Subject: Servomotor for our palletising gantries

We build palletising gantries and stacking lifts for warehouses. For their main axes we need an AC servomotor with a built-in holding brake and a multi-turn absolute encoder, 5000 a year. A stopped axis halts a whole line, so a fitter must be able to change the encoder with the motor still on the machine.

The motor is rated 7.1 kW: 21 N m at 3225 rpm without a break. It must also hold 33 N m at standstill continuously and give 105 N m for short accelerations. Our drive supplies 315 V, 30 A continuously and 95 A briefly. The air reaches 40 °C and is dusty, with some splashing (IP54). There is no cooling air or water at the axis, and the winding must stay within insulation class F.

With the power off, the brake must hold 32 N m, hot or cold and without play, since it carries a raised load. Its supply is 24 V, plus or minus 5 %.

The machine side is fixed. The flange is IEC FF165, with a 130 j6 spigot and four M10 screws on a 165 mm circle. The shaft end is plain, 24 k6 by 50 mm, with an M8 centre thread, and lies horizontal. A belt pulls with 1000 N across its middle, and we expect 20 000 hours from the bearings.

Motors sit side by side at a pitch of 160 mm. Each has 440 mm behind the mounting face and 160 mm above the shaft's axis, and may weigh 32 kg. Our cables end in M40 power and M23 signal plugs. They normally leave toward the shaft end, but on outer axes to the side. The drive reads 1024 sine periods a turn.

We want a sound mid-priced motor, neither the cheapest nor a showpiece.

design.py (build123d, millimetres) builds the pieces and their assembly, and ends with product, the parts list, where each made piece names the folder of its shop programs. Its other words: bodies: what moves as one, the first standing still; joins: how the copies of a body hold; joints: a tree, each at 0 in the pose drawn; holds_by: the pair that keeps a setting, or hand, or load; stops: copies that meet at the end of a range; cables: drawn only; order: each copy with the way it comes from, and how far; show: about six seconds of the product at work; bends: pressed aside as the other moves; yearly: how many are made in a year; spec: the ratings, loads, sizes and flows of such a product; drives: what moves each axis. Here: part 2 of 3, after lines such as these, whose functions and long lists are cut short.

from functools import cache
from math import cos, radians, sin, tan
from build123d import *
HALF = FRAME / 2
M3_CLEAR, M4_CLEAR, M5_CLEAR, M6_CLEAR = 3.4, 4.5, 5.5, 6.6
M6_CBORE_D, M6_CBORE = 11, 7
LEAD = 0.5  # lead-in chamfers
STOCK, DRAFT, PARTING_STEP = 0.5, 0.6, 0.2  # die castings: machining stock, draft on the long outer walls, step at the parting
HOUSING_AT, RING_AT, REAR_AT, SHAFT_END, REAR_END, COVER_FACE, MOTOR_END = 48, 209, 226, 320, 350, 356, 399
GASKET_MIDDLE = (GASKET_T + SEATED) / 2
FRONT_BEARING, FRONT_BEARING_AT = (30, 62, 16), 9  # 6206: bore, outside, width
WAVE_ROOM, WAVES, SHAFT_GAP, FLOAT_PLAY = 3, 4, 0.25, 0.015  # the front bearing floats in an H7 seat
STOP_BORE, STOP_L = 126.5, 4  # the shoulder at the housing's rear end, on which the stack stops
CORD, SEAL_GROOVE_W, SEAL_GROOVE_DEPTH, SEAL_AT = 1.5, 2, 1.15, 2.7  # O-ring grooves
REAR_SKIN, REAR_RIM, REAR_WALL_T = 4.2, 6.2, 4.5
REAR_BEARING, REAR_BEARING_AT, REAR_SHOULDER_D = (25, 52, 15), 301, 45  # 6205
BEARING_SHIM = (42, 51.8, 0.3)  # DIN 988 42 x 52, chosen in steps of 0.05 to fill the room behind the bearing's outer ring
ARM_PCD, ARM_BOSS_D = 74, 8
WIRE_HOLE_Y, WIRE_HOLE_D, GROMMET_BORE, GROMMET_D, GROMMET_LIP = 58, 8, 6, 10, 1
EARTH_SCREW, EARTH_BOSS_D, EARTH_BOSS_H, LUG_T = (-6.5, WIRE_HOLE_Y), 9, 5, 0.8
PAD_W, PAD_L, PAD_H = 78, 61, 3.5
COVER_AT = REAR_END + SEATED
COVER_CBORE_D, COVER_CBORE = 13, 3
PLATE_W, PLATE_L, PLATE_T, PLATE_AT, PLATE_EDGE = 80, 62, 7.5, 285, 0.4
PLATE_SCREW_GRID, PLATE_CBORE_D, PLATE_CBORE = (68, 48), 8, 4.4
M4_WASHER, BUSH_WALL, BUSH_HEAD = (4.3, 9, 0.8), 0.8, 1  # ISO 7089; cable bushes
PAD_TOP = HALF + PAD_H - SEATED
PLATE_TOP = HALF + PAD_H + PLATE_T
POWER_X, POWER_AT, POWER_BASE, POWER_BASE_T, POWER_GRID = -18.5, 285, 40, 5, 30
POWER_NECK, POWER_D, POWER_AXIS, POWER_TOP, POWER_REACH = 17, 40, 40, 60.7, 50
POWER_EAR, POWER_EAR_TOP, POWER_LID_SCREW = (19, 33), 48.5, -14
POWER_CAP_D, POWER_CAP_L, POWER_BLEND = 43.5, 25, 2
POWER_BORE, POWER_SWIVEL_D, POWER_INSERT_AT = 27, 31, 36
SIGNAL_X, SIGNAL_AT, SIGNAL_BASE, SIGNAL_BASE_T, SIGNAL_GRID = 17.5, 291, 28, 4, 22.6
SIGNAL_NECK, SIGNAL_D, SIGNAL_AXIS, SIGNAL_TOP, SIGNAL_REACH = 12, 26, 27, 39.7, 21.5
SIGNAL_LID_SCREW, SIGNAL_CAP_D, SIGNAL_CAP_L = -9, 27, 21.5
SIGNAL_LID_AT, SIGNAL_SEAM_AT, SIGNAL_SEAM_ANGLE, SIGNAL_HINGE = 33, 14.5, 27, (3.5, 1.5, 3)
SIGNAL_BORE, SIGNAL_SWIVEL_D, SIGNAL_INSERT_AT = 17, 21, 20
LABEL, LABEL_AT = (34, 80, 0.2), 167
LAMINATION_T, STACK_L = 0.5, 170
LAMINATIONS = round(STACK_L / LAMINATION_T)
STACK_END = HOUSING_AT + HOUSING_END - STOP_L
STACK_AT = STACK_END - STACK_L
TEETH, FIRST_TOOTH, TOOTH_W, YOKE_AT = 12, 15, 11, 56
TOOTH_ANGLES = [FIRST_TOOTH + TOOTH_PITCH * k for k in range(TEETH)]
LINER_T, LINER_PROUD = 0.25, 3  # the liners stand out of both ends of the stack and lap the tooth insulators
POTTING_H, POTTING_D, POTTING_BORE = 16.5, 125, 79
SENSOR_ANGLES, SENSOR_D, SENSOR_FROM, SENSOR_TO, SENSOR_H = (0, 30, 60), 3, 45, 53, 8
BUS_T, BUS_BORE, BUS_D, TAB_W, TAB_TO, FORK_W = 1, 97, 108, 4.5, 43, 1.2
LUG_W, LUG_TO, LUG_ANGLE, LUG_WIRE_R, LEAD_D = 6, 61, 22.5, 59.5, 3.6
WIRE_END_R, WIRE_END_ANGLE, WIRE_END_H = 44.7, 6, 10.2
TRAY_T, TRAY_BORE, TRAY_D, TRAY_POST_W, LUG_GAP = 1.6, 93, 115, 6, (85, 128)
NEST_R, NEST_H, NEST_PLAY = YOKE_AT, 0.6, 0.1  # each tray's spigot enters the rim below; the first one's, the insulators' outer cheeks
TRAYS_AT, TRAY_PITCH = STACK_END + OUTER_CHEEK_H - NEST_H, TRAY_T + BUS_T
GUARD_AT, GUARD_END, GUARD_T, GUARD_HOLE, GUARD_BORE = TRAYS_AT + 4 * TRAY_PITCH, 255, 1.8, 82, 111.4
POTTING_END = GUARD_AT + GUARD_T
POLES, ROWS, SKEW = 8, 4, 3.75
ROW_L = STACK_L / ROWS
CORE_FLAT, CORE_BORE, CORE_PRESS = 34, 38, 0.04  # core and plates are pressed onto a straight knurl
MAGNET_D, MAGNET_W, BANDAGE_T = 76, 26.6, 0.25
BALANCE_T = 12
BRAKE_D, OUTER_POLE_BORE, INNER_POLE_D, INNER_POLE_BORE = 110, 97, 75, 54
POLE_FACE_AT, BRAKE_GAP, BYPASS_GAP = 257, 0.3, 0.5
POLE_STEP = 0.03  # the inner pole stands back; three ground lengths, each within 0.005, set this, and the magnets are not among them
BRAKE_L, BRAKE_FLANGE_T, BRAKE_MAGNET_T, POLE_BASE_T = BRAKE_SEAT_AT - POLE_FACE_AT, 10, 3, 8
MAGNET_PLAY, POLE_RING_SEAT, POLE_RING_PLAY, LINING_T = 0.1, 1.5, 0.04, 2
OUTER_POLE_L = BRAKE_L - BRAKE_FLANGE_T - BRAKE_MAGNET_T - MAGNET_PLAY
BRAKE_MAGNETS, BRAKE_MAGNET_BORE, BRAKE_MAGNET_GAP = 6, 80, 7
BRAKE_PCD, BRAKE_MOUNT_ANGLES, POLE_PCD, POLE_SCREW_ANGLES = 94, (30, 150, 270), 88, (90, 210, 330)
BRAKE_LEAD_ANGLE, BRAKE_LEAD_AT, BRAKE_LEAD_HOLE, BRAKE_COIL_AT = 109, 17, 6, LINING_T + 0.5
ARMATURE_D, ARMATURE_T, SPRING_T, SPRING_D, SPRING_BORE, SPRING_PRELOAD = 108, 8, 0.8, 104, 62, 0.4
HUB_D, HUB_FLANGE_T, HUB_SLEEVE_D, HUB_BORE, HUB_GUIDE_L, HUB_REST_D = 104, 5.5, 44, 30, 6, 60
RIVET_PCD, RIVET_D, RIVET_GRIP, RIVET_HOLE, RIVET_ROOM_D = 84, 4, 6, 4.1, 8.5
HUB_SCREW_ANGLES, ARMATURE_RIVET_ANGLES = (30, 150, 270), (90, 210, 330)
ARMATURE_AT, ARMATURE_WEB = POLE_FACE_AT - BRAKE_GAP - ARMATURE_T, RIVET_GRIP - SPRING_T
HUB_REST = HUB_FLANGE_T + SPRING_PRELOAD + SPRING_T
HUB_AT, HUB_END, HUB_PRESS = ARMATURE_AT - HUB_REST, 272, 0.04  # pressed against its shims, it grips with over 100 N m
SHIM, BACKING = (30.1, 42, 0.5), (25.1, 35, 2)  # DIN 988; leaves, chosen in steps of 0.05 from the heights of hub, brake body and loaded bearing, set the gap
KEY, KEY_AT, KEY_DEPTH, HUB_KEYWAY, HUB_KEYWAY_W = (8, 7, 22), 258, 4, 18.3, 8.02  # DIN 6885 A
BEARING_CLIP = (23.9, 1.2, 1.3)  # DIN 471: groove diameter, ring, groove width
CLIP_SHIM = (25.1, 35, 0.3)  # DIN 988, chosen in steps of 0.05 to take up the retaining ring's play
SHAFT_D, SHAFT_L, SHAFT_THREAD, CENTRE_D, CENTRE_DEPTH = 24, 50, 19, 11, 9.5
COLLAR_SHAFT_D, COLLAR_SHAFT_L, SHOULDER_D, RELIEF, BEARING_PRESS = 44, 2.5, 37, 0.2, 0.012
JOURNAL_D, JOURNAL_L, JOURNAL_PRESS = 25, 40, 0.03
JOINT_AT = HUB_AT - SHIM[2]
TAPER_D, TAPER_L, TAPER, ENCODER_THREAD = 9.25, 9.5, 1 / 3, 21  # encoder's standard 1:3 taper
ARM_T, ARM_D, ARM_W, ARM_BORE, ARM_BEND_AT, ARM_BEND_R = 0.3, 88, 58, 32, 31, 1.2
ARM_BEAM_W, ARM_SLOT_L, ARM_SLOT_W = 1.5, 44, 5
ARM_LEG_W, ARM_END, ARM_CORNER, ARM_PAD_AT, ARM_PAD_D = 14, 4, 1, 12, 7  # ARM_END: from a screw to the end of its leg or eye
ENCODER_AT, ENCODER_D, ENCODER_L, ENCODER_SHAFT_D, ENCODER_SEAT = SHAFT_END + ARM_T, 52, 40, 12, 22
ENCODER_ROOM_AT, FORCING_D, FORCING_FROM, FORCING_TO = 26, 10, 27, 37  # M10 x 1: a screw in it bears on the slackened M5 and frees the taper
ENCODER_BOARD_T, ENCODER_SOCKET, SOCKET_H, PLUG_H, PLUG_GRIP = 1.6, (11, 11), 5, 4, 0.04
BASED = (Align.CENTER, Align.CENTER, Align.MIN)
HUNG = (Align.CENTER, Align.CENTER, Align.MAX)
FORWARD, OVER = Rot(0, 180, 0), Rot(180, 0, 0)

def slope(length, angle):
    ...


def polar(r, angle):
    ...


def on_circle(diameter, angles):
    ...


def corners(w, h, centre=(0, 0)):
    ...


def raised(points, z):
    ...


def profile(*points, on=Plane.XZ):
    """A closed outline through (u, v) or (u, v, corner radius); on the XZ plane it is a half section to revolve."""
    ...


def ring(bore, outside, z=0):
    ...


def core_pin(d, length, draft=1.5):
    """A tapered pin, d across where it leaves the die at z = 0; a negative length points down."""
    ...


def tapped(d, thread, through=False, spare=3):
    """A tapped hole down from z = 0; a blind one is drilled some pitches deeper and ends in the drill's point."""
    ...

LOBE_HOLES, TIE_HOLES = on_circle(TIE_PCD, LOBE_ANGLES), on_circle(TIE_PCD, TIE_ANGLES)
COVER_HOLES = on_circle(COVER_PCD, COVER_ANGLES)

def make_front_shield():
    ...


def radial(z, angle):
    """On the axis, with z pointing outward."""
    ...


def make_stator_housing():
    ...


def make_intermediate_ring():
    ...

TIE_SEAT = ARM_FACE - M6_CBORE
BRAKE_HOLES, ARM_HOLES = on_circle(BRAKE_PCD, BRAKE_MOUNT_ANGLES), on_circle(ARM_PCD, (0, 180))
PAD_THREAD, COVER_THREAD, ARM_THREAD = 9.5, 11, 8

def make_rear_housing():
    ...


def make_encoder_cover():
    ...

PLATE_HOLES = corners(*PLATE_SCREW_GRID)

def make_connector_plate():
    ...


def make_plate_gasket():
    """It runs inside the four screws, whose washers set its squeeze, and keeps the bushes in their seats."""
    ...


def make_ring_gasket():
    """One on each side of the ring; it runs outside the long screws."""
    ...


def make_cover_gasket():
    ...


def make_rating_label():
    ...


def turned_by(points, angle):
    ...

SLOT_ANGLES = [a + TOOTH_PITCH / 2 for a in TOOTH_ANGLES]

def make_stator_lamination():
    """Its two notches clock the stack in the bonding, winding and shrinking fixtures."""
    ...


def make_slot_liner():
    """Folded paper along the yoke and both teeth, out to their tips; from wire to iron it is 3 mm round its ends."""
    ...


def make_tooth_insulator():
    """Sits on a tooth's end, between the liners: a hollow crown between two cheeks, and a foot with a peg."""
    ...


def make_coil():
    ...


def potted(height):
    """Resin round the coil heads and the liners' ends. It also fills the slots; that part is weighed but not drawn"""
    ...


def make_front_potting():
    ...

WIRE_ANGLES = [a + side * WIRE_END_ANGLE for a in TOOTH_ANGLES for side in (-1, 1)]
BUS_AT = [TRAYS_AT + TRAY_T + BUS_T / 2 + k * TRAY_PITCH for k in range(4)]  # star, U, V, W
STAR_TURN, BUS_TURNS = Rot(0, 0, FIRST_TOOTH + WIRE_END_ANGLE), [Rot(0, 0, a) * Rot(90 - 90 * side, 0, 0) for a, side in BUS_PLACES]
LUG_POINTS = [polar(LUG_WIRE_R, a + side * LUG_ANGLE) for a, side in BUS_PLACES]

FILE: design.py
def make_rear_potting():
    """Poured in the housing, up to the guard's flange: rings, tabs, lugs, welds and sensors all lie in it, and only insulated leads come out."""
    height, trays, rings = POTTING_END - STACK_END, TRAYS_AT - STACK_END, [s - STACK_END for s in BUS_AT]
    with BuildPart() as potting:
        add(potted(height))
        extrude(ring(POTTING_D - 0.4, STOP_BORE), amount=STOP_L)
        extrude(ring(TRAY_BORE, 2 * (NEST_R - NEST_PLAY), trays), amount=height, mode=Mode.SUBTRACT)
        extrude(ring(BUS_D, TRAY_D, trays + NEST_H), amount=height, mode=Mode.SUBTRACT)
        extrude(ring(GUARD_HOLE, BUS_D, height - GUARD_T), amount=GUARD_T, mode=Mode.SUBTRACT)
        for z, turn, copper in zip(rings, [STAR_TURN, *BUS_TURNS], [make_star_ring()] + [make_bus_ring()] * 3):
            with Locations(Pos(0, 0, z) * turn):
                add(copper, mode=Mode.SUBTRACT)
        with Locations(raised(on_circle(2 * WIRE_END_R, WIRE_ANGLES), SENSOR_H)):
            Cylinder(0.75, height - SENSOR_H - GUARD_T, align=BASED, mode=Mode.SUBTRACT)
        with Locations([(*xy, z) for xy, z in zip(LUG_POINTS, rings[1:])]):
            Cylinder(LEAD_D / 2 + 0.4, height, align=BASED, mode=Mode.SUBTRACT)
        for angle in SENSOR_ANGLES:
            with Locations(Rot(0, 0, angle)):
                with Locations(Pos(SENSOR_FROM, 0, SENSOR_H) * Rot(0, 90, 0)):
                    add(make_temperature_sensor(), mode=Mode.SUBTRACT)
                with Locations((SENSOR_TO, 0, SENSOR_H - 1)):
                    Box(7, 2.8, height, align=(Align.MIN, Align.CENTER, Align.MIN), mode=Mode.SUBTRACT)
    return potting.part


def make_temperature_sensor():
    with BuildPart() as sensor:
        Cylinder(SENSOR_D / 2, SENSOR_TO - SENSOR_FROM, align=BASED)
    return sensor.part


NEST_SPIGOT = [(NEST_R - NEST_PLAY - 0.2, 0), (NEST_R - NEST_PLAY, 0.2), (NEST_R - NEST_PLAY, NEST_H), (TRAY_D / 2, NEST_H)]


def make_bus_tray():
    """Its posts centre the ring, and its rim, open at the lugs, centres the next tray."""
    rim = TRAY_PITCH + NEST_H
    with BuildPart() as tray:
        revolve(profile((TRAY_BORE / 2, 0), *NEST_SPIGOT, (TRAY_D / 2, rim), (NEST_R, rim), (NEST_R, TRAY_T), (TRAY_BORE / 2, TRAY_T)), Axis.Z)
        extrude(profile((0, 0), *on_circle(2 * TRAY_D, LUG_GAP), on=Plane.XY.offset(TRAY_T)), amount=rim, mode=Mode.SUBTRACT)
        with BuildSketch(Plane.XY.offset(TRAY_T)):
            with PolarLocations(BUS_BORE / 2, TEETH, SLOT_ANGLES[0]):
                Rectangle(BUS_BORE - TRAY_BORE + 2, TRAY_POST_W)
            add(ring(TRAY_BORE, BUS_BORE - 0.3), mode=Mode.INTERSECT)
        extrude(amount=BUS_T)
    return tray.part


def make_lead_guard():
    """Nests in the last tray and covers its ring and tabs, 4.9 off the brake's hub. Its skirt keeps all leads off hub and armature,
    and ends short of the brake's gap, which a feeler can so reach."""
    length = GUARD_END - GUARD_AT
    draft = slope(length, DRAFT)
    with BuildPart() as guard:
        revolve(profile((GUARD_HOLE / 2, 0), *NEST_SPIGOT, (TRAY_D / 2 - draft, length), (GUARD_BORE / 2 + draft, length),
                        (GUARD_BORE / 2, GUARD_T, 0.5), (GUARD_HOLE / 2, GUARD_T)), Axis.Z)
    return guard.part


def tabbed_ring(tabs):
    """Each tab is a fork, in which a coil's end stands to be welded from above."""
    with BuildSketch() as sketch:
        add(ring(BUS_BORE, BUS_D))
        with PolarLocations(TAB_TO, tabs):
            RectangleRounded(BUS_BORE / 2 - TAB_TO + 2, TAB_W, 0.6, align=(Align.MIN, Align.CENTER))
        with PolarLocations(WIRE_END_R + FORK_W / 2, tabs):
            SlotOverall(2 * TAB_W, FORK_W, align=(Align.MAX, Align.CENTER), mode=Mode.SUBTRACT)
    return sketch.sketch


def make_star_ring():
    with BuildPart() as star:
        extrude(tabbed_ring(TEETH), amount=BUS_T / 2, both=True)
    return star.part


def make_bus_ring():
    with BuildPart() as bus:
        with BuildSketch():
            add(tabbed_ring(TEETH // 3))
            with PolarLocations((LUG_TO + BUS_D / 2 - 2) / 2, 1, LUG_ANGLE):
                RectangleRounded(LUG_TO - BUS_D / 2 + 2, LUG_W, 1)
        extrude(amount=BUS_T / 2, both=True)
    return bus.part


# ---------------------------------------------------------------- rotor

BALANCE_AT, BALANCE_END = STACK_AT - BALANCE_T, STACK_END + BALANCE_T
FRONT_SHOULDER_AT, REAR_CLIP_AT = FRONT_BEARING_AT + FRONT_BEARING[2], REAR_BEARING_AT + REAR_BEARING[2] + CLIP_SHIM[2]
SHAFT_STEPS = [  # diameter, station at which it ends, ground or not
    (SHAFT_D, 0, True),
    (FRONT_BEARING[0] - RELIEF, FRONT_BEARING_AT - 1, False),
    (FRONT_BEARING[0] + BEARING_PRESS, FRONT_SHOULDER_AT, True),
    (SHOULDER_D, BALANCE_AT - COLLAR_SHAFT_L, False),
    (COLLAR_SHAFT_D, BALANCE_AT, False),
    (CORE_BORE + CORE_PRESS, BALANCE_END, False),
    (SHOULDER_D, JOINT_AT, False),
]
JOURNAL_STEPS = [
    (JOURNAL_D + JOURNAL_PRESS, JOINT_AT, True),
    (HUB_BORE + HUB_PRESS, HUB_END, True),
    (HUB_BORE - 2 * RELIEF, REAR_BEARING_AT - BACKING[2], False),
    (REAR_BEARING[0] + BEARING_PRESS, SHAFT_END, True),
]
JOURNAL_AT = JOINT_AT - JOURNAL_L
JOURNAL_SEAT = [(JOURNAL_D / 2 + LEAD, JOINT_AT), (JOURNAL_D / 2, JOINT_AT - LEAD), (JOURNAL_D / 2, JOURNAL_AT - 1)]
KEY_SEAT = Plane((HUB_BORE / 2 - KEY_DEPTH, 0, KEY_AT), x_dir=(0, 0, 1), z_dir=(1, 0, 0))
TAPER_SEAT = [(TAPER_D / 2, SHAFT_END), ((TAPER_D - TAPER * TAPER_L) / 2, SHAFT_END - TAPER_L)]


def shaft_outline(start, steps, stock=0):
    """Radius and station from the front to the rear, each step with its lead-in; stock is left on what is ground."""
    sizes = [(0, 0)] + [(d / 2, stock * ground) for d, _, ground in steps] + [(0, 0)]
    points = []
    for before, after, z in zip(sizes, sizes[1:], [start] + [end for _, end, _ in steps]):
        (low, _), (high, extra) = small, large = sorted((before, after))
        way = 1 if after > before else -1
        shoulder = [(sum(small), z), (high - LEAD, z)] if high - low > 2 * LEAD else [(low, z)]
        points += (shoulder + [(high + extra, z + way * (LEAD + extra))])[::way]
    return points


def make_shaft():
    with BuildPart() as shaft:
        revolve(profile(*shaft_outline(-SHAFT_L, SHAFT_STEPS)), Axis.Z)
        revolve(profile((0, JOINT_AT), *JOURNAL_SEAT, (0, JOURNAL_AT - 1)), Axis.Z, mode=Mode.SUBTRACT)
        with Locations(Pos(0, 0, -SHAFT_L) * Rot(180, 0, 0)):
            add(tapped(8, SHAFT_THREAD), mode=Mode.SUBTRACT)
            add(core_pin(CENTRE_D, -CENTRE_DEPTH, 30), mode=Mode.SUBTRACT)
    return shaft.part


def make_rear_journal():
    """Carries the brake's hub, the rear bearing and the encoder. The wave spring and the brake both urge it rearward, against
    the bearing, so that the retaining ring's play doesn't enter the brake's gap."""
    with BuildPart() as journal:
        revolve(profile(*shaft_outline(JOURNAL_AT, JOURNAL_STEPS)), Axis.Z)
        extrude(ring(BEARING_CLIP[0], COLLAR_SHAFT_D, REAR_CLIP_AT + BEARING_CLIP[1]), amount=-BEARING_CLIP[2], mode=Mode.SUBTRACT)
        with BuildSketch(KEY_SEAT):
            SlotOverall(KEY[2], KEY[0])
        extrude(amount=KEY[1], mode=Mode.SUBTRACT)
        with Locations((0, 0, SHAFT_END)):
            add(tapped(5, ENCODER_THREAD), mode=Mode.SUBTRACT)
        revolve(profile((0, SHAFT_END), *TAPER_SEAT, (0, SHAFT_END - TAPER_L)), Axis.Z, mode=Mode.SUBTRACT)
    return journal.part


CORE_OUTLINE = [p for k in range(POLES) for p in turned_by(  # a flat for each magnet, and a ridge between two magnets
    [(CORE_FLAT + 0.6, -MAGNET_W / 2 - 0.1), (CORE_FLAT, -MAGNET_W / 2 - 0.1), (CORE_FLAT, MAGNET_W / 2 + 0.1), (CORE_FLAT + 0.6, MAGNET_W / 2 + 0.1)],
    360 / POLES * k)]


def make_rotor_lamination():
    with BuildPart() as lamination:
        with BuildSketch():
            Polygon(*CORE_OUTLINE, align=None)
            Circle(CORE_BORE / 2, mode=Mode.SUBTRACT)
        extrude(amount=LAMINATION_T)
    return lamination.part


def make_rotor_magnet():
    with BuildPart() as magnet:
        with BuildSketch():
            Circle(MAGNET_D / 2)
            with Locations((CORE_FLAT, 0)):
                Rectangle(MAGNET_D, MAGNET_W, align=(Align.MIN, Align.CENTER), mode=Mode.INTERSECT)
        extrude(amount=ROW_L)
    return magnet.part


BALANCE_BORE = [(CORE_BORE / 2 + LEAD, BALANCE_T), (CORE_BORE / 2, BALANCE_T - LEAD), (CORE_BORE / 2, LEAD), (CORE_BORE / 2 + LEAD, 0)]
BALANCE_RIM = [(MAGNET_D / 2, 0), (MAGNET_D / 2, BALANCE_T - LEAD), (MAGNET_D / 2 - LEAD, BALANCE_T)]


def make_balancing_plate():
    """Each rotor is balanced by drilling into this face; those holes are left off"""
    with BuildPart() as plate:
        revolve(profile(*BALANCE_BORE, *BALANCE_RIM), Axis.Z)
    return plate.part


def make_bandage():
    with BuildPart() as bandage:
        extrude(ring(MAGNET_D, MAGNET_D + 2 * BANDAGE_T), amount=STACK_L / 2 + BALANCE_T - 2, both=True)
    return bandage.part


def make_bearing_ring(sizes, inner):
    """The outer ring is drawn with the balls and the seals or shields"""
    bore, outside, width = sizes
    split = bore + 0.32 * (outside - bore)
    with BuildPart() as race:
        seat, land, lead = (bore / 2, split / 2, LEAD) if inner else (outside / 2, split / 2 + 0.03, -LEAD)
        track = [(land, 0.25 * width), (land - 1.5, 0.4 * width), (land - 1.5, 0.6 * width), (land, 0.75 * width)]
        revolve(profile((seat + lead, 0), (land, 0), *track, (land, width), (seat + lead, width), (seat, width - LEAD), (seat, LEAD)), Axis.Z)
    return race.part


def make_wave_spring():
    """5.7 high when free, 150 N when fitted; drawn a little higher than its room."""
    outside, width, t, high = FRONT_BEARING[1] / 2 - 0.3, 5, 0.5, WAVE_ROOM + 0.2
    with BuildPart() as spring:
        rims = [Edge.make_spline([Vector(*polar(r, a), (high - t) / 2 * cos(radians(WAVES * a)) - t / 2) for a in range(0, 360, 15)], periodic=True)
                for r in (outside - width, outside)]
        extrude(Face.make_surface_from_curves(*rims), amount=t, dir=(0, 0, 1))
    return spring.part


def make_retaining_ring(sizes):
    d, t, _ = sizes
    with BuildPart() as clip:
        with BuildSketch():
            with Locations((0, -0.6)):
                Circle(d / 2 + 2.6)
            with Locations([(side * 3.2, d / 2 + 1.9) for side in (1, -1)]):
                Circle(2.4)
                Circle(1, mode=Mode.SUBTRACT)
            Circle(d / 2, mode=Mode.SUBTRACT)
            Rectangle(2, d, align=(Align.CENTER, Align.MIN), mode=Mode.SUBTRACT)
        extrude(amount=t)
    return clip.part


def make_key():
    with BuildPart() as key:
        with BuildSketch():
            SlotOverall(KEY[2], KEY[0])
        extrude(amount=KEY[1])
    return key.part


# ---------------------------------------------------------------- brake

BRAKE_FLANGE_AT, BRAKE_PILOT_END = BRAKE_L - BRAKE_FLANGE_T, REAR_BEARING_AT - POLE_FACE_AT
BRAKE_PILOT_R, COIL_ROOM_L = REAR_BEARING[1] / 2 - 0.02, OUTER_POLE_L - POLE_BASE_T
INNER_POLE_FRONT = [(INNER_POLE_D / 2 - LEAD + POLE_STEP, POLE_STEP), (INNER_POLE_D / 2, LEAD), (INNER_POLE_D / 2, BRAKE_FLANGE_AT),
                    (BRAKE_D / 2 - LEAD, BRAKE_FLANGE_AT), (BRAKE_D / 2, BRAKE_FLANGE_AT + LEAD)]
INNER_POLE_BACK = [(BRAKE_PILOT_R - LEAD, BRAKE_PILOT_END), (BRAKE_PILOT_R, BRAKE_PILOT_END - LEAD), (BRAKE_PILOT_R, BRAKE_L),
                   (BRAKE_D / 2 - LEAD, BRAKE_L), (BRAKE_D / 2, BRAKE_L - LEAD)]
INNER_POLE_INSIDE = [(INNER_POLE_BORE / 2 + LEAD - POLE_STEP, POLE_STEP), (INNER_POLE_BORE / 2, LEAD), (INNER_POLE_BORE / 2, COIL_ROOM_L),
                     (REAR_SHOULDER_D / 2, COIL_ROOM_L + 3), (REAR_SHOULDER_D / 2, BRAKE_PILOT_END)]
POLE_HOLES, COUNTERSINK_D = on_circle(POLE_PCD, POLE_SCREW_ANGLES), 11.6


def make_inner_pole():
    """Its pilot enters the bearing's seat and traps the outer ring. A maker nitrides the faces of both poles and of the armature;
    here they take a thin case and are ground"""
    with BuildPart() as pole:
        revolve(profile(*INNER_POLE_FRONT, *INNER_POLE_BACK[::-1], *INNER_POLE_INSIDE[::-1]), Axis.Z)
        with Locations(raised(BRAKE_HOLES, BRAKE_L)):
            Hole(6 / 2)
        with Locations(raised(POLE_HOLES, BRAKE_L)):
            CounterSinkHole(M5_CLEAR / 2, COUNTERSINK_D / 2, counter_sink_angle=90)
    return pole.part


BYPASS_R, POLE_RING_AT, RING_LEAD = INNER_POLE_D / 2 + BYPASS_GAP, OUTER_POLE_L - POLE_RING_SEAT, 0.3
OUTER_POLE_OUTSIDE = [(BRAKE_D / 2 - LEAD, 0), (BRAKE_D / 2, LEAD), (BRAKE_D / 2, OUTER_POLE_L - LEAD), (BRAKE_D / 2 - LEAD, OUTER_POLE_L)]
OUTER_POLE_INSIDE = [(OUTER_POLE_BORE / 2 + LEAD, 0), (OUTER_POLE_BORE / 2, LEAD), (OUTER_POLE_BORE / 2, COIL_ROOM_L), (BYPASS_R, COIL_ROOM_L),
                     (BYPASS_R, POLE_RING_AT), (BRAKE_MAGNET_BORE / 2, POLE_RING_AT), (BRAKE_MAGNET_BORE / 2, OUTER_POLE_L - RING_LEAD),
                     (BRAKE_MAGNET_BORE / 2 + RING_LEAD, OUTER_POLE_L)]
BRAKE_LEAD_WAY = radial(BRAKE_LEAD_AT, BRAKE_LEAD_ANGLE)


def make_outer_pole():
    with BuildPart() as pole:
        revolve(profile(*OUTER_POLE_OUTSIDE, *OUTER_POLE_INSIDE[::-1]), Axis.Z)
        with Locations(raised(POLE_HOLES, OUTER_POLE_L)):
            add(tapped(5, POLE_BASE_T, through=True), mode=Mode.SUBTRACT)
        with Locations(BRAKE_LEAD_WAY):
            Cylinder(BRAKE_LEAD_HOLE / 2, BRAKE_D, align=BASED, mode=Mode.SUBTRACT)
    return pole.part


POLE_RING_L = BRAKE_FLANGE_AT - POLE_RING_AT
POLE_RING_OUTSIDE, POLE_RING_INSIDE = (
    [(r + lead, POLE_RING_L), (r, POLE_RING_L - RING_LEAD), (r, RING_LEAD), (r + lead, 0)]
    for r, lead in (((BRAKE_MAGNET_BORE - POLE_RING_PLAY) / 2, -RING_LEAD), ((INNER_POLE_D + POLE_RING_PLAY) / 2, RING_LEAD)))


def make_pole_ring():
    """Non-magnetic and ground to length: it centres the outer pole on the inner one, sets its height, and places the magnets round it."""
    with BuildPart() as spacer:
        revolve(profile(*POLE_RING_OUTSIDE, *POLE_RING_INSIDE[::-1]), Axis.Z)
    return spacer.part


def make_brake_lining():
    """Bedded in the resin, level with the outer pole; it smears the steel faces in an emergency stop."""
    with BuildPart() as lining:
        extrude(ring(INNER_POLE_D + 0.2, OUTER_POLE_BORE - 0.2), amount=LINING_T)
    return lining.part


def make_brake_magnet():
    with BuildPart() as magnet:
        with BuildSketch():
            add(ring(BRAKE_MAGNET_BORE, BRAKE_D - 2 * LEAD))
            with Locations((BRAKE_MAGNET_GAP / 2 / sin(radians(180 / BRAKE_MAGNETS)), 0)):
                Polygon((0, 0), polar(BRAKE_D, -180 / BRAKE_MAGNETS), polar(BRAKE_D, 180 / BRAKE_MAGNETS), align=None, mode=Mode.INTERSECT)
        extrude(amount=BRAKE_MAGNET_T)
    return magnet.part


def make_brake_coil():
    """730 turns of 0.4 wire, 27 ohm."""
    with BuildPart() as coil:
        extrude(ring(INNER_POLE_D + 2, OUTER_POLE_BORE - 2, BRAKE_COIL_AT), amount=COIL_ROOM_L - BRAKE_COIL_AT)
    return coil.part


def make_brake_potting():
    with BuildPart() as potting:
        extrude(ring(INNER_POLE_D, OUTER_POLE_BORE, LINING_T), amount=COIL_ROOM_L - LINING_T)
        add(make_brake_coil(), mode=Mode.SUBTRACT)
        with Locations(BRAKE_LEAD_WAY * Pos(0, 0, OUTER_POLE_BORE / 2 - 3)):
            Cylinder(BRAKE_LEAD_HOLE / 2, 5, align=BASED, mode=Mode.SUBTRACT)
    return potting.part


HUB_L, HUB_GUIDE_R, HUB_GUIDE_END = HUB_END - HUB_AT, INNER_POLE_BORE / 2 - 0.04, HUB_REST + HUB_GUIDE_L
HUB_BACK = [(HUB_SLEEVE_D / 2 - LEAD, HUB_L), (HUB_SLEEVE_D / 2, HUB_L - LEAD), (HUB_SLEEVE_D / 2, HUB_GUIDE_END), (HUB_GUIDE_R - LEAD, HUB_GUIDE_END),
            (HUB_GUIDE_R, HUB_GUIDE_END - LEAD), (HUB_GUIDE_R, HUB_REST), (HUB_REST_D / 2, HUB_REST), (HUB_REST_D / 2, HUB_FLANGE_T),
            (HUB_D / 2 - LEAD, HUB_FLANGE_T), (HUB_D / 2, HUB_FLANGE_T - LEAD)]
HUB_FRONT = [(HUB_D / 2 - LEAD, 0), (HUB_D / 2, LEAD)]
HUB_INSIDE = [(HUB_BORE / 2 + LEAD, HUB_L), (HUB_BORE / 2, HUB_L - LEAD), (HUB_BORE / 2, LEAD), (HUB_BORE / 2 + LEAD, 0)]
HUB_SCREWS, ARMATURE_RIVETS = on_circle(RIVET_PCD, HUB_SCREW_ANGLES), on_circle(RIVET_PCD, ARMATURE_RIVET_ANGLES)


def make_brake_hub():
    """The lifted armature rests on a step, and the screws draw the spring down to the flange below it, which preloads it."""
    with BuildPart() as hub:
        revolve(profile(*HUB_BACK, *HUB_FRONT[::-1], *HUB_INSIDE[::-1]), Axis.Z)
        Box(HUB_KEYWAY, HUB_KEYWAY_W, HUB_L, align=(Align.MIN, Align.CENTER, Align.MIN), mode=Mode.SUBTRACT)
        for holes, d in ((HUB_SCREWS, 4), (ARMATURE_RIVETS, RIVET_ROOM_D)):
            with Locations(raised(holes, HUB_FLANGE_T)):
                Hole(d / 2)
    return hub.part


ARMATURE_OUTSIDE = [(ARMATURE_D / 2 - LEAD, 0), (ARMATURE_D / 2, LEAD), (ARMATURE_D / 2, ARMATURE_T - LEAD), (ARMATURE_D / 2 - LEAD, ARMATURE_T)]
ARMATURE_INSIDE = [(INNER_POLE_BORE / 2 + LEAD, 0), (INNER_POLE_BORE / 2, LEAD), (INNER_POLE_BORE / 2, ARMATURE_T - LEAD),
                   (INNER_POLE_BORE / 2 + LEAD, ARMATURE_T)]


def make_armature():
    with BuildPart() as armature:
        revolve(profile(*ARMATURE_OUTSIDE, *ARMATURE_INSIDE[::-1]), Axis.Z)
        with Locations(raised(ARMATURE_RIVETS, ARMATURE_T)):
            CounterBoreHole(RIVET_HOLE / 2, RIVET_ROOM_D / 2, ARMATURE_T - ARMATURE_WEB)
        with Locations(raised(HUB_SCREWS, ARMATURE_T)):
            Hole(RIVET_ROOM_D / 2)
    return armature.part

def make_brake_spring():
    """Screwed to the hub and riveted to the armature in turn: it carries the torque without play, and lifts the armature off the poles
    with 250 N a millimetre. It is drawn flat, as stamped, with the screws' heads sunk into it by its preload"""
    with BuildPart() as spring:
        with BuildSketch():
            add(ring(SPRING_BORE, SPRING_D))
            with Locations(HUB_SCREWS + ARMATURE_RIVETS):
                Circle(RIVET_HOLE / 2, mode=Mode.SUBTRACT)
        extrude(amount=SPRING_T)
    return spring.part


def make_rivet():
    with BuildPart() as rivet:
        with BuildSketch(Plane.XZ):
            with BuildLine():
                RadiusArc((0, 2.4), (3.5, 0), 3.75)
                Polyline((3.5, 0), (RIVET_D / 2, 0), (RIVET_D / 2, -RIVET_GRIP), (3.5, -RIVET_GRIP))
                RadiusArc((3.5, -RIVET_GRIP), (0, -RIVET_GRIP - 2.4), 3.75)
                Line((0, -RIVET_GRIP - 2.4), (0, 2.4))
            make_face()
        revolve(axis=Axis.Z)
    return rivet.part


# ---------------------------------------------------------------- encoder

ARM_LEG_AT = ARM_BEND_AT + ARM_BEND_R  # a leg's inner face
ARM_PADS = [radial(ARM_PAD_AT, angle) * Pos(0, 0, ARM_LEG_AT) for angle in (90, 270)]


def arm_plate(reach=ARM_BEND_AT):
    """The torque arm's plate, with the roots of its two legs. A slot frees a narrow beam on each side, which has an eye in its middle."""
    with BuildSketch() as sketch:
        Rectangle(ARM_PCD + ARM_BEAM_W, ARM_W)
        Circle(ARM_D / 2, mode=Mode.INTERSECT)
        with PolarLocations((ARM_PCD - ARM_BEAM_W - ARM_SLOT_W) / 2, 2):
            SlotOverall(ARM_SLOT_L, ARM_SLOT_W, rotation=90, mode=Mode.SUBTRACT)
        with Locations(ARM_HOLES):
            Circle(ARM_END)
        Rectangle(ARM_LEG_W, 2 * reach)
        fillet([v for v in sketch.vertices() if abs(v.Y) < ARM_END or ARM_SLOT_L / 2 < abs(v.Y) < ARM_BEND_AT - 1], ARM_CORNER)
        Circle(ARM_BORE / 2, mode=Mode.SUBTRACT)
        with Locations(ARM_HOLES):
            Circle(M3_CLEAR / 2, mode=Mode.SUBTRACT)
    return sketch.sketch


def arm_leg():
    """Folded rearward from the plate, to a pad on the encoder."""
    inside, outside, root, tip = ARM_LEG_AT, ARM_LEG_AT + ARM_T, ARM_BEND_AT - 0.1, ARM_PAD_AT + ARM_END
    with BuildPart() as leg:
        extrude(profile((root, 0), (outside, 0, ARM_BEND_R + ARM_T), (outside, tip), (inside, tip), (inside, ARM_T, ARM_BEND_R), (root, ARM_T)),
                amount=ARM_LEG_W / 2, both=True)
        fillet(leg.edges().filter_by(Axis.X).group_by(Axis.Z)[-1], ARM_CORNER)
    return leg.part


def make_torque_arm():
    """A stator coupling. It lies flat on the housing's bosses, so that the beams take torque along their length and it is stiff in turning.
    The beams give along x and along the shaft, and the two legs along y."""
    with BuildPart() as arm:
        extrude(arm_plate(), amount=ARM_T)
        with PolarLocations(0, 2, 90):
            add(arm_leg())
        with Locations(ARM_PADS):
            Cylinder(M3_CLEAR / 2, 2, mode=Mode.SUBTRACT)
    return arm.part


def make_encoder_body():
    bore, room = ENCODER_SHAFT_D / 2 + 0.03, ENCODER_D / 2 - 3
    with BuildPart() as body:
        revolve(profile((bore, 1), (ENCODER_D / 2 - 1, 1), (ENCODER_D / 2, 2), (ENCODER_D / 2, ENCODER_L), (room, ENCODER_L),
                        (room, ENCODER_ROOM_AT), (bore, ENCODER_ROOM_AT)), Axis.Z)
        with Locations([Pos(0, 0, -ARM_T) * pad for pad in ARM_PADS]):
            Cylinder(ARM_PAD_D / 2, ARM_THREAD + 1, align=HUNG)
            Cylinder(3 / 2, ARM_THREAD, align=HUNG, mode=Mode.SUBTRACT)
    return body.part


def make_encoder_shaft():
    """Hollow, with the taper in front, the code disc at the rear, and the forcing thread behind the screw's head."""
    r, nose, disc = ENCODER_SHAFT_D / 2, TAPER_L - 0.5, ENCODER_ROOM_AT + ARM_T + 0.05
    with BuildPart() as shaft:
        revolve(profile((2.6, -nose), ((TAPER_D - TAPER * nose) / 2, -nose), (TAPER_D / 2, 0), (TAPER_D / 2, 0.5), (r + 2, 0.5), (r + 2, 1.25), (r, 1.25),
                        (r, disc), (r + 2, disc), (r + 2, disc + 3), (19, disc + 3), (19, disc + 4), (r + 2, disc + 4), (r + 2, FORCING_TO),
                        (FORCING_D / 2, FORCING_TO), (FORCING_D / 2, FORCING_FROM), (4.5, FORCING_FROM), (4.5, ENCODER_SEAT), (2.6, ENCODER_SEAT)), Axis.Z)
    return shaft.part


def make_encoder_board():
    with BuildPart() as board:
        extrude(ring(FORCING_D + 2, ENCODER_D - 2), amount=ENCODER_BOARD_T)
        with Locations((0, 0, ENCODER_BOARD_T)):
            for at, size in (((-13, 0), (10, 10, 1.5)), ((0, -15), (8, 5, 1.5)), ((13, -7), (5, 6, 1.5)), ((-6, 15), (6, 4, 2.5))):
                with Locations(at):
                    Box(*size, align=BASED)
            with Locations(ENCODER_SOCKET):
                Box(13, 7, SOCKET_H, align=BASED)
        with Locations((*ENCODER_SOCKET, ENCODER_BOARD_T + 1)):
            add(make_encoder_plug(-PLUG_GRIP), mode=Mode.SUBTRACT)
    return board.part


def make_encoder_plug(grow=0):
    with BuildPart() as plug:
        Box(11 + grow, 5 + grow, SOCKET_H - 1 + PLUG_H, align=BASED)
        with Locations((2, 2.5)):
            Box(2, 1, SOCKET_H - 1 + PLUG_H, align=BASED)
    return plug.part


def make_earth_lug():
    """A ring terminal with its barrel bent down."""
    reach = EARTH_SCREW[0] - POWER_X
    with BuildPart() as lug:
        with BuildSketch():
            Circle(4)
            Rectangle(reach, 5, align=(Align.MAX, Align.CENTER))
            Circle(4.3 / 2, mode=Mode.SUBTRACT)
        extrude(amount=LUG_T)
        with Locations((-reach, 0, LUG_T)):
            Cylinder(2.7, 6.8, align=HUNG)
    return lug.part


# ---------------------------------------------------------------- connectors

def barrel(z):
    """Looks along a connector's barrel, toward the shaft end."""
    return Plane((0, 0, z), x_dir=(-1, 0, 0), z_dir=(0, 1, 0))


SWIVEL_LEDGE, SWIVEL_RING_AT, SWIVEL_RING_T = 4, 8, 1


def swivel_seat(bore, swivel, neck):
    """The way through a connector's base, with a rebate for its O-ring, the elbow's seat and the snap ring's groove"""
    r, groove = swivel / 2, SWIVEL_RING_AT + SWIVEL_RING_T
    return turned((0, 0), (r + 0.1, 0), (r + 0.1, SEAL_GROOVE_DEPTH), (bore / 2, SEAL_GROOVE_DEPTH), (bore / 2, SWIVEL_LEDGE), (r, SWIVEL_LEDGE),
                  (r, SWIVEL_RING_AT), (r + 0.5, SWIVEL_RING_AT), (r + 0.5, groove + 0.05), (r, groove + 0.05), (r, neck - LEAD), (r + LEAD, neck), (0, neck))


def swivel_spigot(swivel, neck):
    """An elbow's foot: it stands on an O-ring, whose friction keeps it where it is turned"""
    r, foot, groove = swivel / 2 - 0.04, SWIVEL_LEDGE + SEAL_GROOVE_DEPTH, SWIVEL_RING_AT + SWIVEL_RING_T
    return [(0, foot), (r, foot), (r, SWIVEL_RING_AT), (r - 1.1, SWIVEL_RING_AT), (r - 1.1, groove), (r, groove), (r, neck)]


def make_snap_ring(swivel):
    with BuildPart() as snap:
        extrude(ring(swivel - 1.2, swivel + 0.9), amount=SWIVEL_RING_T)
        Box(4, swivel, SWIVEL_RING_T, align=(Align.CENTER, Align.MIN, Align.MIN), mode=Mode.SUBTRACT)
    return snap.part


def make_power_base():
    with BuildPart() as base:
        revolve(profile((0, 0), (POWER_BASE, 0), (POWER_BASE, POWER_BASE_T), (POWER_D / 2 - 0.1, POWER_BASE_T, POWER_BLEND),
                        (POWER_D / 2 - 0.1, POWER_NECK), (0, POWER_NECK)), Axis.Z)
        with BuildSketch():
            RectangleRounded(POWER_BASE, POWER_BASE, 4)
        extrude(amount=POWER_NECK, mode=Mode.INTERSECT)
        with Locations(raised(corners(POWER_GRID, POWER_GRID), POWER_BASE_T)):
            Cylinder(4.6, POWER_NECK, align=BASED, mode=Mode.SUBTRACT)
            Hole(4.3 / 2)
        add(swivel_seat(POWER_BORE, POWER_SWIVEL_D, POWER_NECK), mode=Mode.SUBTRACT)
    return base.part


POWER_LID_SCREWS = [(POWER_EAR[0], POWER_EAR[1], POWER_EAR_TOP), (-POWER_EAR[0], POWER_EAR[1], POWER_EAR_TOP), (0, POWER_LID_SCREW, POWER_TOP - 1.2)]
POWER_LID_SEAM = [(-30, 52), (0, 52), (26, 42.5), (POWER_REACH, 42.5), (POWER_REACH, 70), (-30, 70)]


@cache
def power_shell():
    r, low, nose = POWER_D / 2, POWER_NECK + 3, POWER_REACH + POWER_CAP_L - 2
    with BuildPart() as shell:
        with BuildSketch(Plane.XY.offset(low)):
            Circle(r)
            with Locations((13, -10.5), (-13, -10.5)):
                Circle(4.5)
        extrude(amount=POWER_TOP - low)
        add(turned((0, 0), (r + 1.5, 0), (r + 1.5, POWER_TOP - 4.5), (r - 2, POWER_TOP + 0.1, 4), (0, POWER_TOP + 0.1)), mode=Mode.INTERSECT)
        extrude(profile((-r + 0.2, 0), (r - 0.2, 0), (r - 5.5, 22), (r - 6, 38), (7, POWER_REACH), (-7, POWER_REACH), (6 - r, 38), (5.5 - r, 22),
                        on=Plane.XY.offset(POWER_AXIS)),
                amount=POWER_TOP - POWER_AXIS, dir=(0, 0, 1))
        extrude(profile((-22, 0), (22, 0), (22, 54.5), (17, 58.5, 8), (9, POWER_TOP, 12), (-9, POWER_TOP, 12), (-17, 58.5, 8), (-22, 54.5)),
                amount=60, both=True, mode=Mode.INTERSECT)
        with Locations(barrel(POWER_AXIS)):
            add(turned((0, 0), (r - 0.3, 0), (r + 0.6, 36), (r + 0.6, POWER_REACH), (r, POWER_REACH), (r, nose), (0, nose)))
        add(turned(*swivel_spigot(POWER_SWIVEL_D, POWER_NECK), (r - 1, POWER_NECK), (r - 1, POWER_NECK + 1),
                   (r - 0.3, POWER_NECK + 1), (r - 0.3, low), (0, low)))
        with Locations(POWER_LID_SCREWS[:2]):
            add(turned((0, 0), (3.7, 0), (3.7, -11), (1, -19), (0, -19)))
            Cylinder(4.3, 20, align=BASED, mode=Mode.SUBTRACT)
        with Locations(POWER_LID_SCREWS[2]):
            Cylinder(4.3, 5, align=BASED, mode=Mode.SUBTRACT)
        add(elbow_way(POWER_BORE, POWER_AXIS, POWER_INSERT_AT, 35), mode=Mode.SUBTRACT)
    return shell.part


def turned(*points):
    with BuildPart() as part:
        revolve(profile(*points), Axis.Z)
    return part.part


def elbow_way(bore, axis, insert_at, insert_d):
    """The way round an elbow, and the seat of its insert"""
    with BuildPart() as way:
        revolve(profile((0, 0), (bore / 2, 0), (bore / 2, axis), (bore / 2 - 5, axis + bore / 2 - 4), (0, axis + bore / 2 - 4)), Axis.Z)
        with Locations(barrel(axis)):
            add(turned((0, 0), (bore / 2 - 0.2, 0), (bore / 2 - 0.2, insert_at), (insert_d / 2, insert_at), (insert_d / 2, 90), (0, 90)))
    return way.part


def make_power_elbow():
    with BuildPart() as elbow:
        add(power_shell())
        extrude(profile(*POWER_LID_SEAM, on=Plane.YZ), amount=POWER_D, both=True, mode=Mode.SUBTRACT)
        with Locations(POWER_LID_SCREWS[:2]):
            Cylinder(3.5 / 2, 13, align=HUNG, mode=Mode.SUBTRACT)
        with Locations(POWER_LID_SCREWS[2]):
            Cylinder(4 / 2, 13, align=HUNG, mode=Mode.SUBTRACT)
    return elbow.part


def make_power_lid():
    with BuildPart() as lid:
        add(power_shell())
        extrude(profile(*POWER_LID_SEAM, on=Plane.YZ), amount=POWER_D, both=True, mode=Mode.INTERSECT)
        for at, d in zip(POWER_LID_SCREWS, (3.9, 3.9, M4_CLEAR)):
            with Locations(at):
                Hole(d / 2)
    return lid.part


def make_insert(d, length, pins):
    """A contact carrier with its pins"""
    with BuildPart() as insert:
        Cylinder((d + PLUG_GRIP) / 2, length, align=BASED)
        for at, pin_d in pins:
            with Locations((*at, length)):
                Cylinder(pin_d / 2, 9, align=BASED)
    return insert.part


POWER_PINS = [((-6.5, -5), 3.6), ((0, -7), 3.6), ((6.5, -5), 3.6), ((0, 7), 3.6), ((-5, 2), 2), ((5, 2), 2)]
SIGNAL_PINS = [(polar(6, 40 * k), 1) for k in range(9)] + [(polar(2.2, 120 * k), 1) for k in range(3)]


def make_power_cap():
    r, inside = POWER_CAP_D / 2, POWER_D / 2 - 0.02
    with BuildPart() as cap:
        revolve(profile((inside, 0), (r, 0), (r - 0.6, POWER_CAP_L, 1), (0, POWER_CAP_L), (0, POWER_CAP_L - 1.5), (inside, POWER_CAP_L - 1.5)), Axis.Z)
    return cap.part


def make_signal_base():
    with BuildPart() as base:
        revolve(profile((0, 0), (SIGNAL_BASE, 0), (SIGNAL_BASE, SIGNAL_BASE_T), (16.5, SIGNAL_BASE_T), (SIGNAL_BASE / 2 - 0.1, 10),
                        (SIGNAL_D / 2, 10), (SIGNAL_D / 2, SIGNAL_NECK), (0, SIGNAL_NECK)), Axis.Z)
        with BuildSketch():
            RectangleRounded(SIGNAL_BASE, SIGNAL_BASE, 2.5)
        extrude(amount=SIGNAL_NECK, mode=Mode.INTERSECT)
        with Locations(raised(corners(SIGNAL_GRID, SIGNAL_GRID), SIGNAL_BASE_T)):
            Cylinder(3.4, SIGNAL_NECK, align=BASED, mode=Mode.SUBTRACT)
            Hole(3.2 / 2)
        add(swivel_seat(SIGNAL_BORE, SIGNAL_SWIVEL_D, SIGNAL_NECK), mode=Mode.SUBTRACT)
    return base.part


SIGNAL_SCREW_SEAT, SIGNAL_THREAD = SIGNAL_TOP - 1.8, 5.8
SIGNAL_LID_SEAM = [(-20, SIGNAL_LID_AT), (-4, SIGNAL_LID_AT), (0, SIGNAL_AXIS + 2), (SIGNAL_REACH, SIGNAL_AXIS + 2), (SIGNAL_REACH, 50), (-20, 50)]


def signal_seam():
    """A fine groove that rises from the hinge round the elbow's back."""
    r = SIGNAL_D / 2
    with BuildPart() as seam:
        extrude(ring(SIGNAL_D - 0.6, SIGNAL_D + 0.2), amount=SIGNAL_AXIS)
        with Locations(Pos(0, -r, SIGNAL_SEAM_AT) * Rot(SIGNAL_SEAM_ANGLE, 0, 0)):
            Box(SIGNAL_BASE, SIGNAL_D + 2, 0.4, mode=Mode.INTERSECT)
    return seam.part


@cache
def signal_shell():
    r, nose = SIGNAL_D / 2, SIGNAL_REACH + SIGNAL_CAP_L - 2
    with BuildPart() as elbow:
        with Locations(barrel(SIGNAL_AXIS)):
            add(turned((0, -r - 1), (r - 0.3, -r - 1), (r - 0.3, SIGNAL_REACH), (23 / 2, SIGNAL_REACH), (23 / 2, nose), (0, nose)))
        extrude(profile((-11.5, 32), (11.5, 32), (5.3, SIGNAL_TOP), (-5.3, SIGNAL_TOP), on=Plane.XZ.offset(r + 1)), amount=-SIGNAL_REACH - r - 1)
        with BuildSketch():
            Circle(r - 0.5)
            with Locations((0, -7)):
                Rectangle(SIGNAL_BASE, 2 * nose, align=(Align.CENTER, Align.MIN))
        extrude(amount=SIGNAL_TOP, mode=Mode.INTERSECT)
        with BuildSketch(Plane.XY.offset(SIGNAL_NECK + 5)):
            with Locations((9, -7), (-9, -7)):
                Circle(2.6)
        extrude(amount=SIGNAL_AXIS - SIGNAL_NECK - 1)
        add(turned(*swivel_spigot(SIGNAL_SWIVEL_D, SIGNAL_NECK), (r - 0.6, SIGNAL_NECK), (r - 0.6, SIGNAL_NECK + 0.6), (r, SIGNAL_NECK + 0.6),
                   (r, SIGNAL_AXIS + 4.5), (r - 1.5, SIGNAL_AXIS + 6), (0, SIGNAL_AXIS + 6)))
        add(signal_seam(), mode=Mode.SUBTRACT)
        with Locations((0, 0.4 - r, SIGNAL_NECK + 0.2)):
            Box(*SIGNAL_HINGE, align=BASED)
        add(elbow_way(SIGNAL_BORE, SIGNAL_AXIS, SIGNAL_INSERT_AT, 19), mode=Mode.SUBTRACT)
    return elbow.part


def make_signal_elbow():
    with BuildPart() as elbow:
        add(signal_shell())
        extrude(profile(*SIGNAL_LID_SEAM, on=Plane.YZ), amount=SIGNAL_D, both=True, mode=Mode.SUBTRACT)
        with Locations((0, SIGNAL_LID_SCREW, SIGNAL_LID_AT)):
            Cylinder(3 / 2, SIGNAL_THREAD, align=HUNG, mode=Mode.SUBTRACT)
    return elbow.part


def make_signal_lid():
    """With it off, the contacts are pushed into the back of the insert."""
    with BuildPart() as lid:
        add(signal_shell())
        extrude(profile(*SIGNAL_LID_SEAM, on=Plane.YZ), amount=SIGNAL_D, both=True, mode=Mode.INTERSECT)
        with Locations((0, SIGNAL_LID_SCREW, SIGNAL_TOP)):
            CounterBoreHole(3.2 / 2, 2.9, SIGNAL_TOP - SIGNAL_SCREW_SEAT)
    return lid.part


def make_signal_cap():
    """With a ridged rim and a tab to pull it off by."""
    r, inside = SIGNAL_CAP_D / 2, 23 / 2 - 0.02
    with BuildPart() as cap:
        revolve(profile((inside, 0), (r, 0), (r, SIGNAL_CAP_L), (0, SIGNAL_CAP_L), (0, SIGNAL_CAP_L - 1.5), (inside, SIGNAL_CAP_L - 1.5)), Axis.Z)
        with BuildSketch(Plane.XY.offset(SIGNAL_CAP_L)):
            for start in (110, 200, 290):
                with PolarLocations(r - 0.1, 6, start + 2, 66):
                    Circle(1)
            with PolarLocations(r - 0.1, 4, 50, 44):
                Circle(1)
            Polygon(polar(r - 1, -20), polar(r + 1.3, -8), polar(r + 1.3, 15), polar(r - 0.5, 42), polar(r - 1, 10), align=None)
        extrude(amount=-3)
    return cap.part


# ---------------------------------------------------------------- standard parts

def make_screw(d, length, kind="cap"):
    """cap: ISO 4762; countersunk: ISO 10642; button: ISO 7380; pan: ISO 14583; cheese: ISO 14580, both with six lobes."""
    head, high = {"cap": {3: (5.5, 3), 4: (7, 4), 5: (8.5, 5), 6: (10, 6)}, "countersunk": {5: (11.2, 0)}, "button": {3: (5.7, 1.65)},
                  "pan": {3: (5.6, 2.4), 3.5: (7, 2.6), 4: (8, 3.1)}, "cheese": {4: (7, 3.1)}}[kind][d]
    r, edge = head / 2, {"pan": 0.6 * high, "button": 0.8 * high}.get(kind, 0.1 * d)
    top = [(d / 2, d / 2 - r), (r, 0)] if kind == "countersunk" else [(d / 2, 0), (r, 0), (r, high, edge)]
    with BuildPart() as screw:
        revolve(profile((0, -length), (d / 2 - 0.4, -length), (d / 2, 0.4 - length), *top, (0, high)), Axis.Z)
        with BuildSketch(Plane.XY.offset(high)):
            if kind in ("pan", "cheese"):
                Circle(0.48 * d)
                with PolarLocations(0.52 * d, 6):
                    Circle(0.17 * d, mode=Mode.SUBTRACT)
            else:
                RegularPolygon((0.8 if kind == "cap" else 0.62) * d / 2, 6, major_radius=False)
        extrude(amount=-0.55 * (high or d), mode=Mode.SUBTRACT)
    return screw.part


def make_washer(sizes):
    bore, outside, t = sizes
    with BuildPart() as washer:
        extrude(ring(bore, outside), amount=t)
    return washer.part


def make_bush(hole, length, head=0):
    """Keeps the leads off a hole's metal"""
    with BuildPart() as bush:
        extrude(ring(hole - 2 * BUSH_WALL, hole + PLUG_GRIP), amount=length)
        if head:
            extrude(ring(hole - 2 * BUSH_WALL, hole + 2 * head, length), amount=-head)
    return bush.part


def make_grommet():
    """Takes the encoder's cable through the bearing wall"""
    with BuildPart() as grommet:
        extrude(ring(GROMMET_BORE, GROMMET_D, -GROMMET_LIP), amount=REAR_WALL_T + 2 * GROMMET_LIP)
        extrude(ring(WIRE_HOLE_D - 0.3, GROMMET_D), amount=REAR_WALL_T, mode=Mode.SUBTRACT)
    return grommet.part


def make_o_ring(bore):
    with BuildPart() as seal:
        Torus((bore + CORD) / 2, CORD / 2)
    return seal.part


# ---------------------------------------------------------------- places

def at(station, angle=0, xy=(0, 0)):
    """On the motor's axis, or beside it, with z toward the rear."""
    return Pos(0, -station, HALF) * Rot(90, 0, 0) * Pos(*xy) * Rot(0, 0, angle)


def on_top(xy, station, height):
    return Pos(xy[0], xy[1] - station, HALF + height)


POWER, SIGNAL = on_top((POWER_X, 0), POWER_AT, PLATE_TOP), on_top((SIGNAL_X, 0), SIGNAL_AT, PLATE_TOP)
POWER_BARREL, SIGNAL_BARREL = POWER * barrel(POWER_AXIS).location, SIGNAL * barrel(SIGNAL_AXIS).location
ROW_ANGLES = [SKEW * (k - (ROWS - 1) / 2) for k in range(ROWS)]
WAVE_WASHER = (*M4_WASHER[:2], 0.5)  # DIN 137
BOARD_AT = ENCODER_AT + ENCODER_L
PLUG_END = BOARD_AT + ENCODER_BOARD_T + SOCKET_H + PLUG_H
POWER_SEAL, SIGNAL_SEAL, HOUSING_SEAL = POWER_SWIVEL_D - 2 * CORD, SIGNAL_SWIVEL_D - 2 * CORD, 131
SWIVEL_SEALS = (SEAL_GROOVE_DEPTH / 2, SWIVEL_LEDGE + SEAL_GROOVE_DEPTH / 2)

if __name__ == "__main__":
    stator_lamination, rotor_lamination, insulator = make_stator_lamination(), make_rotor_lamination(), make_tooth_insulator()
    liner, coil, sensor, tray, bus_ring = make_slot_liner(), make_coil(), make_temperature_sensor(), make_bus_tray(), make_bus_ring()
    magnet, balancing_plate, brake_magnet, rivet = make_rotor_magnet(), make_balancing_plate(), make_brake_magnet(), make_rivet()
    front_screw, tie_screw, brake_screw, pole_screw = make_screw(6, 55), make_screw(6, 120), make_screw(6, 14), make_screw(5, 20, "countersunk")
    cover_screw, plate_screw, arm_screw, spring_screw = make_screw(4, 12, "cheese"), make_screw(4, 10), make_screw(3, 6, "button"), make_screw(4, 6)
    m4_pan, m3_pan, lid_screw = make_screw(4, 12, "pan"), make_screw(3, 10, "pan"), make_screw(3.5, 12, "pan")
    ring_gasket, power_seal, signal_seal = make_ring_gasket(), make_o_ring(POWER_SEAL), make_o_ring(SIGNAL_SEAL)
    plate_washer = make_washer(M4_WASHER)
    assembly = Compound(children=[
        at(0) * make_front_shield(),  # Front shield-1
        at(HOUSING_AT) * make_stator_housing(),  # Stator housing-1
        at(RING_AT) * make_intermediate_ring(),  # Intermediate ring-1
        at(REAR_AT) * make_rear_housing(),  # Rear housing-1
        at(COVER_AT) * make_encoder_cover(),  # Encoder cover-1
        on_top((0, 0), PLATE_AT, HALF + PAD_H) * make_connector_plate(),  # Connector plate-1
        on_top((0, 0), LABEL_AT, HALF) * make_rating_label(),  # Rating label-1
        at(HOUSING_AT - SEAL_AT) * make_o_ring(HOUSING_SEAL),  # Housing O-ring-1
        *[at(s - GASKET_MIDDLE) * ring_gasket for s in (RING_AT, REAR_AT)],  # Ring gasket
        at(COVER_AT - GASKET_MIDDLE) * make_cover_gasket(),  # Cover gasket-1
        on_top((0, 0), PLATE_AT, HALF + PAD_H - GASKET_MIDDLE) * make_plate_gasket(),  # Plate gasket-1
        *[on_top(xy, PLATE_AT, PAD_TOP) * plate_washer for xy in PLATE_HOLES],  # Plate washer
        *[at(M6_CBORE, 0, xy) * FORWARD * front_screw for xy in LOBE_HOLES],  # Front screw
        *[at(REAR_AT + TIE_SEAT, 0, xy) * tie_screw for xy in TIE_HOLES],  # Tie screw
        *[at(COVER_FACE - COVER_CBORE, 0, xy) * cover_screw for xy in COVER_HOLES],  # Cover screw
        *[on_top(xy, PLATE_AT, PLATE_TOP - PLATE_CBORE) * plate_screw for xy in PLATE_HOLES],  # Plate screw
        *[at(STACK_AT + k * LAMINATION_T) * stator_lamination for k in range(LAMINATIONS)],  # Stator lamination
        *[at(STACK_AT - LINER_PROUD, a) * liner for a in SLOT_ANGLES],  # Slot liner
        *[at(s, a) * way * insulator for s, way in ((STACK_AT, OVER), (STACK_END, Location())) for a in TOOTH_ANGLES],  # Tooth insulator
        *[at(STACK_AT + STACK_L / 2, a) * coil for a in TOOTH_ANGLES],  # Coil
        at(STACK_AT) * OVER * make_front_potting(),  # Front potting-1
        at(STACK_END) * make_rear_potting(),  # Rear potting-1
        *[at(STACK_END + SENSOR_H, a) * Pos(SENSOR_FROM, 0) * Rot(0, 90, 0) * sensor for a in SENSOR_ANGLES],  # Temperature sensor
        *[at(TRAYS_AT + k * TRAY_PITCH) * tray for k in range(4)],  # Bus tray
        at(BUS_AT[0]) * STAR_TURN * make_star_ring(),  # Star ring-1
        *[at(s) * turn * bus_ring for s, turn in zip(BUS_AT[1:], BUS_TURNS)],  # Bus ring
        at(GUARD_AT) * make_lead_guard(),  # Lead guard-1
        at(0) * make_shaft(),  # Shaft-1
        at(0) * make_rear_journal(),  # Rear journal-1
        *[at(STACK_AT + k * LAMINATION_T, ROW_ANGLES[k * ROWS // LAMINATIONS]) * rotor_lamination for k in range(LAMINATIONS)],  # Rotor lamination
        *[at(STACK_AT + row * ROW_L, ROW_ANGLES[row] + 360 / POLES * k) * magnet for row in range(ROWS) for k in range(POLES)],  # Rotor magnet
        *[place * balancing_plate for place in (at(STACK_AT) * OVER, at(STACK_END))],  # Balancing plate
        at(STACK_AT + STACK_L / 2) * make_bandage(),  # Bandage-1
        at(FRONT_BEARING_AT) * make_bearing_ring(FRONT_BEARING, True),  # Front bearing inner ring-1
        at(FRONT_BEARING_AT) * make_bearing_ring(FRONT_BEARING, False),  # Front bearing outer ring-1
        at(FRONT_BEARING_AT - WAVE_ROOM / 2) * make_wave_spring(),  # Wave spring-1
        at(REAR_BEARING_AT) * make_bearing_ring(REAR_BEARING, True),  # Rear bearing inner ring-1
        at(REAR_BEARING_AT) * make_bearing_ring(REAR_BEARING, False),  # Rear bearing outer ring-1
        at(REAR_BEARING_AT + REAR_BEARING[2]) * make_washer(BEARING_SHIM),  # Bearing shim-1
        at(REAR_BEARING_AT - BACKING[2]) * make_washer(BACKING),  # Backing washer-1
        at(REAR_BEARING_AT + REAR_BEARING[2]) * make_washer(CLIP_SHIM),  # Clip shim-1
        at(REAR_CLIP_AT) * make_retaining_ring(BEARING_CLIP),  # Bearing retaining ring-1
        at(0) * KEY_SEAT.location * make_key(),  # Key-1
        at(HUB_AT) * make_brake_hub(),  # Brake hub-1
        at(JOINT_AT) * make_washer(SHIM),  # Shim pack-1
        at(ARMATURE_AT - SPRING_T) * make_brake_spring(),  # Brake spring-1
        at(ARMATURE_AT) * make_armature(),  # Armature-1
        *[at(ARMATURE_AT + ARMATURE_WEB, 0, xy) * rivet for xy in ARMATURE_RIVETS],  # Rivet
        *[at(ARMATURE_AT - SPRING_PRELOAD, 0, xy) * spring_screw for xy in HUB_SCREWS],  # Spring screw
        at(POLE_FACE_AT) * make_inner_pole(),  # Inner pole-1
        at(POLE_FACE_AT) * make_outer_pole(),  # Outer pole-1
        at(POLE_FACE_AT + POLE_RING_AT) * make_pole_ring(),  # Pole ring-1
        *[at(POLE_FACE_AT + OUTER_POLE_L + MAGNET_PLAY, 360 / BRAKE_MAGNETS * k) * brake_magnet for k in range(BRAKE_MAGNETS)],  # Brake magnet
        at(POLE_FACE_AT) * make_brake_coil(),  # Brake coil-1
        at(POLE_FACE_AT) * make_brake_potting(),  # Brake potting-1
        at(POLE_FACE_AT) * make_brake_lining(),  # Brake lining-1
